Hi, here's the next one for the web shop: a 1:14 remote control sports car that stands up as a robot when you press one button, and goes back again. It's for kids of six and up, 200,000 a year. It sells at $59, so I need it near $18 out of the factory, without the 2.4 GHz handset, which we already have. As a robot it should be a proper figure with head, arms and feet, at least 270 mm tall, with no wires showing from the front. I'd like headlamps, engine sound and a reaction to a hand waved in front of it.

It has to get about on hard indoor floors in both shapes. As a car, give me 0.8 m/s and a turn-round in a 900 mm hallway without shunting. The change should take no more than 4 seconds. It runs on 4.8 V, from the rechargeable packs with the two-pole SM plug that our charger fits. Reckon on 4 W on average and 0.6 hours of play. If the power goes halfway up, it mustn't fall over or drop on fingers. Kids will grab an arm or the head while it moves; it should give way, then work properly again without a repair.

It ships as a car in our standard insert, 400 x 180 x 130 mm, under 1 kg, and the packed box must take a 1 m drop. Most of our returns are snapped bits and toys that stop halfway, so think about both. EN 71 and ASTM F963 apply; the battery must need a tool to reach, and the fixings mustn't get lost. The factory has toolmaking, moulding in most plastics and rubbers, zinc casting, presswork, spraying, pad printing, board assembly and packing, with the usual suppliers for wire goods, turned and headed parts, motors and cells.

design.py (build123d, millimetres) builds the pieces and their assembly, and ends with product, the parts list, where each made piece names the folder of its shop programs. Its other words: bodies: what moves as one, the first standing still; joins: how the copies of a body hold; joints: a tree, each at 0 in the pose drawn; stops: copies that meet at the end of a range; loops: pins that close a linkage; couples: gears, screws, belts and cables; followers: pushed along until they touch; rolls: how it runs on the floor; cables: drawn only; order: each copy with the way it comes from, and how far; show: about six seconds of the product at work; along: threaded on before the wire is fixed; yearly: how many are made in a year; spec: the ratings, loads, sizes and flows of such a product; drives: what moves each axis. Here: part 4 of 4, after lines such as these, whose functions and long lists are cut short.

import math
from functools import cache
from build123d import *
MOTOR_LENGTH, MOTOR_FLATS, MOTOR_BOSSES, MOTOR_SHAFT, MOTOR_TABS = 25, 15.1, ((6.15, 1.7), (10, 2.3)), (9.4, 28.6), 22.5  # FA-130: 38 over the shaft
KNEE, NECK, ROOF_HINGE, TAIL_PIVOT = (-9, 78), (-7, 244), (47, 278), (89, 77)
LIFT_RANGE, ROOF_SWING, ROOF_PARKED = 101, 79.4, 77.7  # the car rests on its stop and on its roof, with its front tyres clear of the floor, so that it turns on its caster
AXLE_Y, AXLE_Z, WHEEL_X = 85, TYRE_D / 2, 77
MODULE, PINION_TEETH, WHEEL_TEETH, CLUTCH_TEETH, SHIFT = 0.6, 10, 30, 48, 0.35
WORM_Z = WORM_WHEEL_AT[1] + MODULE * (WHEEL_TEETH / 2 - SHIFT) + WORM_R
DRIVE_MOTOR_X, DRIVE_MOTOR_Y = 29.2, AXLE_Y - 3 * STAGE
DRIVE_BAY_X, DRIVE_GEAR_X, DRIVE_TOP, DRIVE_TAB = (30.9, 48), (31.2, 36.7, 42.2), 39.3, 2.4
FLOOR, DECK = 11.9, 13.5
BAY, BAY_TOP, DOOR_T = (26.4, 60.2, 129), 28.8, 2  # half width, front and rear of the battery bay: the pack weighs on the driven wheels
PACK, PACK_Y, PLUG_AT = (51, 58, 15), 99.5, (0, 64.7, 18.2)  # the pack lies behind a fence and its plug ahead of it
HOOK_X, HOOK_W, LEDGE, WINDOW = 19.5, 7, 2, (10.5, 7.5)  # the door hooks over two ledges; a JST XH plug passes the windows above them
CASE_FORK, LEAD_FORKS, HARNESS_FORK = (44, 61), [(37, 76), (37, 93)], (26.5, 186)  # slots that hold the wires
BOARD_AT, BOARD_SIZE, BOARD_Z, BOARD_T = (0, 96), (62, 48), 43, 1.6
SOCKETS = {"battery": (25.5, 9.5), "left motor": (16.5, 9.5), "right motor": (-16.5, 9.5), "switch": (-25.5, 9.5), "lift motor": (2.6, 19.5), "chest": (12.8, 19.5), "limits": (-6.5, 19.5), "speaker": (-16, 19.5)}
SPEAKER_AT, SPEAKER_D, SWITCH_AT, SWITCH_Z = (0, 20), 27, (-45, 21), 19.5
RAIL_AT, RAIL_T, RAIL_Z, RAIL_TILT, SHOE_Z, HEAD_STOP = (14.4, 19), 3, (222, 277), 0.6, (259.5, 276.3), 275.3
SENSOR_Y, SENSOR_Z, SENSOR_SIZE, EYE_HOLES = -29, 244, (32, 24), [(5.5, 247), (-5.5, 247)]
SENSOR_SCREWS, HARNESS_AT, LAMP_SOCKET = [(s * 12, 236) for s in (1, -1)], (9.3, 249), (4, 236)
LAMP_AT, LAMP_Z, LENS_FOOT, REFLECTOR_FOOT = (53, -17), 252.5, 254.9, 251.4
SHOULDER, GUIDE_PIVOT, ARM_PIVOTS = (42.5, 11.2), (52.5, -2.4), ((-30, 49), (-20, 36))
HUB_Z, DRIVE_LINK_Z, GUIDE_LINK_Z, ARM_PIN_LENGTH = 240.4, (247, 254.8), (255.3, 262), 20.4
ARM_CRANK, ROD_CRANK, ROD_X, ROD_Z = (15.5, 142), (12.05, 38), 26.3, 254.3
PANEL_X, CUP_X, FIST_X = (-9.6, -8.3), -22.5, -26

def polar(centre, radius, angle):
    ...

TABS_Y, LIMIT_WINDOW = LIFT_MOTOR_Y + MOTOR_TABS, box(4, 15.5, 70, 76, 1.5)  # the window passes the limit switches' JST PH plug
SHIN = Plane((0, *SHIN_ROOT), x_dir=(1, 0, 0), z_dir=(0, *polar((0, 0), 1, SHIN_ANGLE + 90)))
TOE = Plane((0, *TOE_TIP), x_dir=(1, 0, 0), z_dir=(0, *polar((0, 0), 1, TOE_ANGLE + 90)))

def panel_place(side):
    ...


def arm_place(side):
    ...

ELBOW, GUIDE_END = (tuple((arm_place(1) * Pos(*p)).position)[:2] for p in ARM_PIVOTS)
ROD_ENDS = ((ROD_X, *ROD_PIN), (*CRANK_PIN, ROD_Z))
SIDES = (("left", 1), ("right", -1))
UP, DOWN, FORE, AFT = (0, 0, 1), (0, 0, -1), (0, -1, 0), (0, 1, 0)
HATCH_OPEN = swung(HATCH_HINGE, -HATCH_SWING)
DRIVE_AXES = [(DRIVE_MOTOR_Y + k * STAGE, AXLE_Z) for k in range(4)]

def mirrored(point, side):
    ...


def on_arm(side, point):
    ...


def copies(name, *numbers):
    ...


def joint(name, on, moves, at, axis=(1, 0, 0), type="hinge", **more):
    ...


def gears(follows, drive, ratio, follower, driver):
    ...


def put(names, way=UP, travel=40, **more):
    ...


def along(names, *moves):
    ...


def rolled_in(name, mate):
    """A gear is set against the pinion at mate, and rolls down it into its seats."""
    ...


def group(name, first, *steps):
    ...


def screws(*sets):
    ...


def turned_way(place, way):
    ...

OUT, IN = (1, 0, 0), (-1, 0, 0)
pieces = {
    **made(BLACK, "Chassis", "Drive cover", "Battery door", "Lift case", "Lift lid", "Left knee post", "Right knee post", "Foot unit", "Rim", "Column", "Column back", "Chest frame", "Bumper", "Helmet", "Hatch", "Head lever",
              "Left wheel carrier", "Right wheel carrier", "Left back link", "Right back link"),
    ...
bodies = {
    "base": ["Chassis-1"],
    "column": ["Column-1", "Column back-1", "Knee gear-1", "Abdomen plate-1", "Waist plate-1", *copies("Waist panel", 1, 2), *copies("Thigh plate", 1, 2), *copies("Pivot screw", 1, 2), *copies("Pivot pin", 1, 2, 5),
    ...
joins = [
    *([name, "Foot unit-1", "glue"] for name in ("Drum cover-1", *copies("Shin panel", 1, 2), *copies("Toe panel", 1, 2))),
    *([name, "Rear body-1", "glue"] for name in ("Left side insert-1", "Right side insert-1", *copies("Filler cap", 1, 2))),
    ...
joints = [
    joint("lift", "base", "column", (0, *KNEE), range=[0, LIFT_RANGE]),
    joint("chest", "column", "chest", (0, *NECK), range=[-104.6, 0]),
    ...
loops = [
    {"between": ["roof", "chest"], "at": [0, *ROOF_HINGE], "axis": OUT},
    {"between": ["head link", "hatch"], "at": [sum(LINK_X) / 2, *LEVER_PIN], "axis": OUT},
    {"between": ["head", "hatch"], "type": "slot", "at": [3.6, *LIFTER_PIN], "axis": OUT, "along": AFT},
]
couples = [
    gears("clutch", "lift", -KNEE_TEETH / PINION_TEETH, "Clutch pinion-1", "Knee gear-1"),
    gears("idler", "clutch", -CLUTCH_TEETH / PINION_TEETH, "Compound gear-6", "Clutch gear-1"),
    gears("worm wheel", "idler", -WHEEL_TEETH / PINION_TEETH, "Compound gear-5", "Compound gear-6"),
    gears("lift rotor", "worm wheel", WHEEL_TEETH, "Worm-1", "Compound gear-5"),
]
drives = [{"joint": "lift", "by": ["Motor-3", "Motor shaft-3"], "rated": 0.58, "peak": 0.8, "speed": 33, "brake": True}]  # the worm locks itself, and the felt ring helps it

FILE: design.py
for n, (side, s) in enumerate(SIDES, 1):
    Side, outward, arm_out = side.title(), (s, 0, 0), turned_way(arm_place(s), (s, 0, 0))
    first_gear, second_gear = copies("Compound gear", 2 * n - 1, 2 * n)
    bodies |= {
        f"{side} wheel": [f"Rear axle-{n}", f"Axle gear-{n}", f"Rim-{n}", f"Tyre-{n}"],
        f"{side} second gear": [second_gear],
        f"{side} first gear": [first_gear],
        f"{side} rotor": [f"Motor shaft-{n}", f"Motor pinion-{n}"],
        f"{side} drive link": [f"{Side} drive link-1", f"Arm crank-{n}", f"Clutch spring-{n}", f"Pivot pin-{2 + n}"],
        f"{side} guide link": [f"{Side} guide link-1"],
        f"{side} pushrod": [f"Pushrod-{n}"],
        f"{side} arm": [f"{Side} wheel carrier-1", f"{Side} door-1", f"Mirror-{n}", *copies("Arm pin", 2 * n - 1, 2 * n), *screws(f"{side} door")],
        f"{side} front wheel": [f"Front axle-{n}", f"Rim-{n + 2}", f"Tyre-{n + 2}"],
    }
    joins += [[f"Motor pinion-{n}", f"Motor shaft-{n}", "press"], [f"Axle gear-{n}", f"Rear axle-{n}", "press"], [f"Rim-{n}", f"Rear axle-{n}", "press"], [f"Rim-{n + 2}", f"Front axle-{n}", "press"],
              [f"Pivot pin-{2 + n}", f"Arm crank-{n}", "press"], [f"Mirror-{n}", f"{Side} door-1", "snap"], [f"Headlamp LED-{n}", f"{Side} reflector-1", "glue"],
              *([name, f"{Side} wheel carrier-1", "press"] for name in copies("Arm pin", 2 * n - 1, 2 * n))]
    joints += [
        *(joint(f"{side} {name}", "base", f"{side} {name}", (s * 38, *at)) for name, at in zip(("rotor", "first gear", "second gear", "wheel"), DRIVE_AXES)),
        joint(f"{side} shoulder", "chest", f"{side} drive link", (*mirrored(SHOULDER, s), DRIVE_LINK_Z[0]), (0, 0, s), range=[0, 76.3]),
        joint(f"{side} elbow", f"{side} drive link", f"{side} arm", (*mirrored(ELBOW, s), ROD_Z), (0, 0, s), range=[-78.5, 0]),
        joint(f"{side} guide link", "chest", f"{side} guide link", (*mirrored(GUIDE_PIVOT, s), DRIVE_LINK_Z[1]), (0, 0, s), range=[0, 75.8]),
        joint(f"{side} pushrod", "column", f"{side} pushrod", mirrored(ROD_ENDS[0], s), OUT, "ball"),  # at both ends a waisted eye that rocks on a pin
        joint(f"{side} front wheel", f"{side} arm", f"{side} front wheel", on_arm(s, (CUP_X, 0, 0)), arm_out),
    ]
    loops += [{"between": [f"{side} guide link", f"{side} arm"], "at": [*mirrored(GUIDE_END, s), ROD_Z], "axis": UP},
              {"between": [f"{side} pushrod", f"{side} drive link"], "type": "ball", "at": mirrored(ROD_ENDS[1], s), "axis": UP}]
    ratio = -WHEEL_TEETH / PINION_TEETH
    couples += [gears(f"{side} second gear", f"{side} wheel", ratio, second_gear, f"Axle gear-{n}"), gears(f"{side} first gear", f"{side} second gear", ratio, first_gear, second_gear),
                gears(f"{side} rotor", f"{side} first gear", ratio, f"Motor pinion-{n}", first_gear)]
    drives.append({"joint": f"{side} wheel", "by": [f"Motor-{n}", f"Motor shaft-{n}"], "rated": 0.03, "peak": 0.05, "speed": 1900, "brake": False})

order = [{"put": ["Chassis-1"]}, put(copies("Insert", 1, 2), DOWN, 10)]
for n, (side, s) in enumerate(SIDES, 1):
    Side, outward, inward, arm_out, arm_in = side.title(), (s, 0, 0), (-s, 0, 0), turned_way(arm_place(s), (s, 0, 0)), turned_way(arm_place(s), (-s, 0, 0))
    order += [
        group(f"{side} motor", [f"Motor-{n}", f"Motor shaft-{n}"], put(f"Motor pinion-{n}", outward, 10)),
        group(f"{side} first gear", f"Gear pin-{2 * n - 1}", put(f"Compound gear-{2 * n - 1}", inward, 25)),
        group(f"{side} second gear", f"Gear pin-{2 * n}", put(f"Compound gear-{2 * n}", inward, 25)),
        group(f"{side} rear wheel", f"Rim-{n}", put(f"Tyre-{n}", inward, 25)),
        group(f"{side} axle", f"Rear axle-{n}", put(f"Axle gear-{n}", inward, 25), put(f"@{side} rear wheel", outward, 25)),
        put(f"@{side} motor"), *(rolled_in(f"@{side} {name}", mate) for name, mate in zip(("first gear", "second gear", "axle"), DRIVE_AXES)),
        group(f"{side} front wheel", f"Rim-{n + 2}", put(f"Tyre-{n + 2}", arm_in, 25)),
        group(f"{side} door", f"{Side} door-1", put(f"Mirror-{n}", arm_out, 15)),
        group(f"{side} arm", f"{Side} wheel carrier-1", put(f"@{side} door", UP, 50), put(screws(f"{side} door"), arm_in, 40), put(f"@{side} front wheel", arm_out, 30), put(f"Front axle-{n}", arm_in, 25)),
        group(f"{side} lamp", f"{Side} reflector-1", put(f"Headlamp LED-{n}", DOWN, 12)),
    ]
order += [
    put("Drive cover-1"), put(screws("drive")), put("Speaker-1"), put(["Power switch-1", "Switch slider-1"]), put(copies("Switch screw", 1, 2)), put("Main board-1"), put(screws("board")),
    group("caster", "Caster fork-1", put("Roller-1", DOWN, 15), put("Roller pin-1", OUT, 15)),
    group("feet", "Foot unit-1", put("Drum cover-1"), put(copies("Shin panel", 1, 2), turned_way(SHIN.location, UP)), put(copies("Toe panel", 1, 2), turned_way(TOE.location, UP), 15), put("@caster", DOWN, 25), put("Caster pin-1")),
    put("@feet", UP, 60), put(screws("feet"), DOWN),
    group("clutch", "Clutch shaft-1", put("Clutch pinion-1", OUT), put("Clutch gear-1", OUT), put("Lift spring-1", OUT), put("Washer-1", OUT), put("E-clip-1", FORE, 10)),
    group("lift motor", ["Motor-3", "Motor shaft-3"], put("Worm-1", FORE, 15), put("Brake felt-1", AFT, 10)),
    group("lift gearbox", "Lift case-1", put(["Limit switch-1", "Limit button-1"], OUT), put(["Limit switch-2", "Limit button-2"], OUT), put(copies("Lift gear pin", 1, 2), OUT), put("Knee gear-1", OUT),
          put("Compound gear-5", OUT), put("@lift motor", OUT), put("Compound gear-6", OUT), put("@clutch", OUT), put("Lift lid-1", OUT), put(screws("case"), OUT)),
    put("@lift gearbox", UP, 60), put(screws("lift"), UP, 70), put(["Left knee post-1", "Right knee post-1"], UP, 80), put(screws("posts"), UP, 80),
    group("waist", "Waist plate-1", *(put(f"Waist panel-{n}", turned_way(panel_place(s), UP), 15) for n, (_, s) in enumerate(SIDES, 1))),
    group("column", "Column-1", put("Pushrod-1", OUT), put("Pivot pin-1", OUT), put(["Pushrod-2", "Head link-1"], IN), put(copies("Pivot pin", 2, 5), IN),
          put("Abdomen plate-1", FORE), put("@waist", FORE), put(copies("Thigh plate", 1, 2), FORE), put(screws("torso", "thighs"), AFT)),
    put("@column", FORE, 60), put(screws("tang"), AFT), put("Pivot screw-1", OUT), put("Pivot screw-2", IN), put("Column back-1", AFT, 20), put(screws("back"), AFT, 20),
    group("face", "Face-1", put(copies("Eye", 1, 2), FORE)),
    group("head", "Helmet-1", put("@face", (0, -1, -0.56), 20), put("Head carrier-1", DOWN), put(screws("head"), DOWN)),
    group("lever", "Head lever-1", put("Hatch-1", turned_way(HATCH_OPEN, UP), 20), put("Head crank-1", IN)),
    group("hatch pin", "Hatch pin-1", put("Clutch spring-3", OUT)),
    group("chest", "Chest frame-1", put("@head", (0, *polar((0, 0), 1, 270 - RAIL_TILT)), 95), put("@lever", AFT), put("@hatch pin", IN, 60)),
    put("@chest", UP, 60), put("Pivot screw-3", OUT), put("Pivot screw-4", IN), put("Pivot pin-6", IN),
    put(copies("Clutch spring", 1, 2)), *(put(f"Arm crank-{n}", turn={"at": [*mirrored(SHOULDER, s), 0], "axis": UP, "angle": -45 * s}) for n, (_, s) in enumerate(SIDES, 1)), put(copies("Pivot pin", 3, 4)),
    put(["Left drive link-1", "Right drive link-1"]), put(copies("Shoulder pin", 1, 2)), put(["Left guide link-1", "Right guide link-1"]), put(copies("Shoulder pin", 3, 4)),
    put(["Left back link-1", "Right back link-1"]), put("Pivot screw-7", OUT), put("Pivot screw-8", IN),
    group("rear body", "Rear body-1", put("Left side insert-1", OUT), put("Right side insert-1", IN), put(copies("Filler cap", 1, 2))),
    along("@rear body", (0, 0, 85), (0, 140, 0)), put(screws("body"), DOWN, 70),
    put("Roof-1", AFT, 60), put([*screws("left roof"), "Pivot screw-5"], OUT, 80), put([*screws("right roof"), "Pivot screw-6"], IN, 80),
    group("hood", "Hood-1", put(["Left lens-1", "Right lens-1"]), put(["@left lamp"], DOWN), put(["@right lamp"], DOWN)),
    group("nose", "Bumper-1", put("Grille rim-1", FORE), put("Sensor board-1", AFT), put(screws("sensor"), AFT), put("@hood", AFT, 80)),  # the lamps are plugged in here, on the bench
    put("@nose", FORE, 120), put(screws("left nose"), OUT, 80), put(screws("right nose"), IN, 80),
    *(put(f"@{side} arm", turned_way(arm_place(s), (s, 0, 0)), 50) for side, s in SIDES), put(copies("Arm pin", 1, 2, 3, 4)),
    put(["Battery pack-1", "Battery plug-1"], DOWN), put(copies("Retainer", 1, 2), DOWN, 10), along("Battery door-1", (0, LEDGE + 0.3, 0), (0, 0, -20)), put(copies("Door screw", 1, 2), DOWN, 20),
]


def lead(d, colours, *points):
    """Wires side by side through (point, direction, step from wire to wire, body); unless it is given, the step is along x and the body is the base."""
    full = [(*p, *((1.3, 0, 0), "base")[len(p) - 2:]) for p in points]
    return [{"d": d, "finish": f"{colour} plastic", "through": [[body, [round(v + (k - (len(colours) - 1) / 2) * s, 2) for v, s in zip(at, step)], list(way)] for at, way, step, body in full]} for k, colour in enumerate(colours)]


def plugged(name, shift=0):
    u, v = SOCKETS[name]
    return ((BOARD_AT[0] + u + shift, BOARD_AT[1] + v, BOARD_Z + BOARD_T), DOWN, (2, 0, 0))


def over_the_board(name):
    """Low under the back links, then in an arch into a socket."""
    x, y, _ = plugged(name)[0]
    return [((x, y - 22, 48), AFT), ((x, y - 5.5, 56), AFT), plugged(name)]


def through_the_forks(side, name):
    """Held outside the sweep of the back links, then in an arch into the socket."""
    (x, y, _), *_ = plugged(name)
    return [*(((side * u, v, DRIVE_TOP + 2.5), AFT, STACKED) for u, v in LEAD_FORKS), ((side * 35.5, y - 1, 49), (0, 1, 3), (0, -1.3, 0)), ((x + side * 5, y, 55), (-side, 0, 0), (0, -1.3, 0)), plugged(name)]


def round_the_knee(x, r, *ways):
    """Inside the lift gearbox, clear of the cam."""
    return [((x, *polar(KNEE, r, way)), (0, *polar((0, 0), 1, way + 90)), WIDE) for way in ways]


def from_the_window(x, z, shift):
    """Out of the lift gearbox and along its wall to the limit switches' socket."""
    return [((-13, 5.5, z), (0, 1, 0.2), WIDE), ((x + 1.5, 12.5, z + 0.5), (-1, 1, 0), (0.7, 0.7, 0)), ((x, 24, 68), (0, 2, -1), WIDE), ((x, *CASE_FORK), AFT, WIDE), ((x, 86, 61), AFT, WIDE),
            ((shift - 7, 108, 60), (0.2, 1, -0.2)), plugged("limits", shift)]


# Rails: VM 4.8 V from the pack (keyed plug in the bay, MOSFET against reversal, 3 A resettable fuse, slide switch), 3.3 V from a 250 mA regulator on the main board.
# Motors: a MOSFET bridge each, 24 AWG, with a shunt; the controller's comparators hold it to 0.9 A. A motor that stalls for 0.5 s is switched off, and has its own resettable fuse.
# Between its limit switches the lift backs off as soon as its motor, once up to speed, draws 0.7 A.
# It never runs the lift with the wheels, so VM carries 2.2 A at most, the speaker included. No electric brakes or encoders: the worm and its felt ring hold the pose.
# Limit switches: two inputs of the controller, 30 AWG; from there the lift creeps on to its stop. Speaker: one MOSFET, 28 AWG. The slide switch is the stop: it cuts VM.
# Chest: a ribbon of five 30 AWG cores (3.3 V, ground, infrared out and in, lamps) to the sensor board, which switches both headlamp LEDs.
# Each lead is made up with its plugs: it lies in a notch at a split line, or passes a window that is larger than its plug.
POLES, WIDE, STACKED, RIBBON, ON_EDGE, UPRIGHT = ("red", "black"), (1, 0, 0), (0, 0, 1.3), (0.8, 0, 0), (0, 0.8, 0), (0, 0, 0.8)
cables = [
    *lead(1.2, POLES, ((-21, PACK_Y - PACK[1] / 2, 19.5), FORE, STACKED), ((-12, *PLUG_AT[1:]), OUT, STACKED)),
    *lead(1.2, POLES, ((12, *PLUG_AT[1:]), OUT, (0, 1.3, 0)), ((HOOK_X + 1, 64, BAY_TOP), (1, 0, 4), (0, 1.3, 0)), ((29, 65, 42.5), (3, 1, 0.5), (0, -0.4, 1.3)), *through_the_forks(1, "battery")),
    *lead(1.2, ("red", "red"), ((SWITCH_AT[0], SWITCH_AT[1] + 1.5, 28), UP, (0, -3, 0)), ((-40, 38, 42), (1, 3, 0.5), (0, -0.4, 1.3)), *through_the_forks(-1, "switch")),
    *(wire for side, s in SIDES for wire in lead(1.1, POLES, ((s * (DRIVE_MOTOR_X - MOTOR_TABS), DRIVE_MOTOR_Y - 10, AXLE_Z), FORE, (0, 0, 8)), ((s * 14, 34, 31), (s, 0, 0.7), (0, 0, 1.5)), ((s * 19, 41, 42), AFT, (s * -1.3, 0, 0)),
                                                 ((s * 17.5, 66, 45), (0, 4, 1), (s * -1.3, 0, 0)), *over_the_board(f"{side} motor"))),
    *lead(1.1, POLES, ((0, TABS_Y, WORM_Z - 10), DOWN, (8, 0, 0)), ((0, 73, 48.5), AFT, (3, 0, 0)), *over_the_board("lift motor")),
    *lead(0.8, ("yellow", "black"), *round_the_knee(-13, 10.9, 262, 295), *from_the_window(-18.3, 71.3, 2)),
    *lead(0.8, ("blue", "black"), *round_the_knee(-10.4, 9.4, 68, 120, 175, 230), *round_the_knee(-10.4, 10.9, 285), *from_the_window(-20.5, 73.3, -2)),
    *lead(0.9, POLES, ((-7, SPEAKER_AT[1] + 7, DECK + 3), UP), ((-15.5, 34.5, 25), (-1, 0.4, 1), STACKED), ((-22, 41, 42), AFT), ((-22, 72, 48), AFT), ((-21, 100, 56), (0, 3, 1)), ((-17, 111, 58), (1, 2, -1)), plugged("speaker")),
    *lead(0.7, ("red", "black", "white", "yellow", "blue"), (plugged("chest")[0], UP, (2, 0, 0)), ((13.5, 106, 61), (0.1, -1, 0), RIBBON), ((20, 72, 57), FORE, RIBBON), ((20, *CASE_FORK), FORE, RIBBON),
          ((30, 28, 50), (0.2, -0.5, -1), RIBBON), ((33, 15, 34), FORE, RIBBON), ((34.2, 5, 66), UP, RIBBON),  # a loop of slack for the knee
          ((34.2, 3, 82), UP, RIBBON, "column"), ((25, 3, 103), (-1, 0, 2), RIBBON, "column"), ((16, 2, 119), (-1, 0, 1), ON_EDGE, "column"), ((7, -4, 143), UP, ON_EDGE, "column"), ((HARNESS_FORK[0], -14, HARNESS_FORK[1]), UP, ON_EDGE, "column"),
          ((27.3, -11, 208), UP, RIBBON, "column"), ((27.3, -16, 221), UP, RIBBON, "column"), ((27.3, -11.5, 235), UP, RIBBON, "chest"),  # slack for the neck
          *(((*polar((38, -13.5), 6, way), 240.5 + (90 - way) / 80), (*polar((0, 0), 1, way - 90), 0.1), UPRIGHT, "chest") for way in range(90, -451, -90)),  # a coil that lets it be plugged in with the nose 50 short of its place
          ((27, -25, 247.5), IN, UPRIGHT, "chest"), ((HARNESS_AT[0] + 6, SENSOR_Y + BOARD_T + 1.1, HARNESS_AT[1]), IN, (0, 0, 2), "chest")),
    *(wire for _, s in SIDES for wire in lead(0.8, POLES, ((s * LAMP_SOCKET[0], SENSOR_Y + BOARD_T, LAMP_SOCKET[1]), AFT, (2 * s, 0, 0), "chest"), ((s * 8, -17.5, 240), (s, 0, 0.5), (0, 0, -1), "chest"),
                                              ((s * 14.5, -23.5, 241), (s, -1, 0), (0, 0, -1), "chest"), ((s * 24, -27, 241.5), (s, 0, 0), (0, 0, -1), "chest"), ((s * 46, -23, 242), (s, 0.4, 0), (0, 0, -1), "chest"),
                                              ((s * LAMP_AT[0], LAMP_AT[1], LAMP_Z - 4), UP, (2.5 * s, 0, 0), "chest"))),
]

product = {
    "name": "Radio-controlled transforming car robot",
    "yearly": 200000,
    "pieces": pieces,
    "bodies": bodies,
    "joins": joins,
    "joints": joints,
    "stops": [{"joint": "lift", "at": end, "between": ["Knee gear-1", "Lift case-1"]} for end in (0, LIFT_RANGE)]
             + [{"joint": "roof", "at": ROOF_PARKED, "between": ["Roof-1", f"{side.title()} knee post-1"]} for side, _ in SIDES],
    "loops": loops,
    "couples": couples,
    "followers": [{"joint": f"{end} limit", "between": [f"Limit button-{n}", "Knee gear-1"], "toward": 1} for n, end in enumerate(("up", "down"), 1)],
    "drives": drives,
    "rolls": {"along": FORE, "wheels": [["left wheel", "Tyre-1"], ["right wheel", "Tyre-2"], ["roller", "Roller-1"]]},
    "cables": cables,
    "order": order,
    "show": [
        {"move": {"roll": 120}, "light": True, "seconds": 0.5},
        {"move": {"lift": LIFT_RANGE}, "seconds": 3.1},
        {"move": {"roll": 0}, "seconds": 0.5},
        {"move": {"lift": 0}, "seconds": 3.1},
    ],
    "spec": {"grams": 720, "volts": 4.8, "watts": 4, "run_hours": 0.6},
}
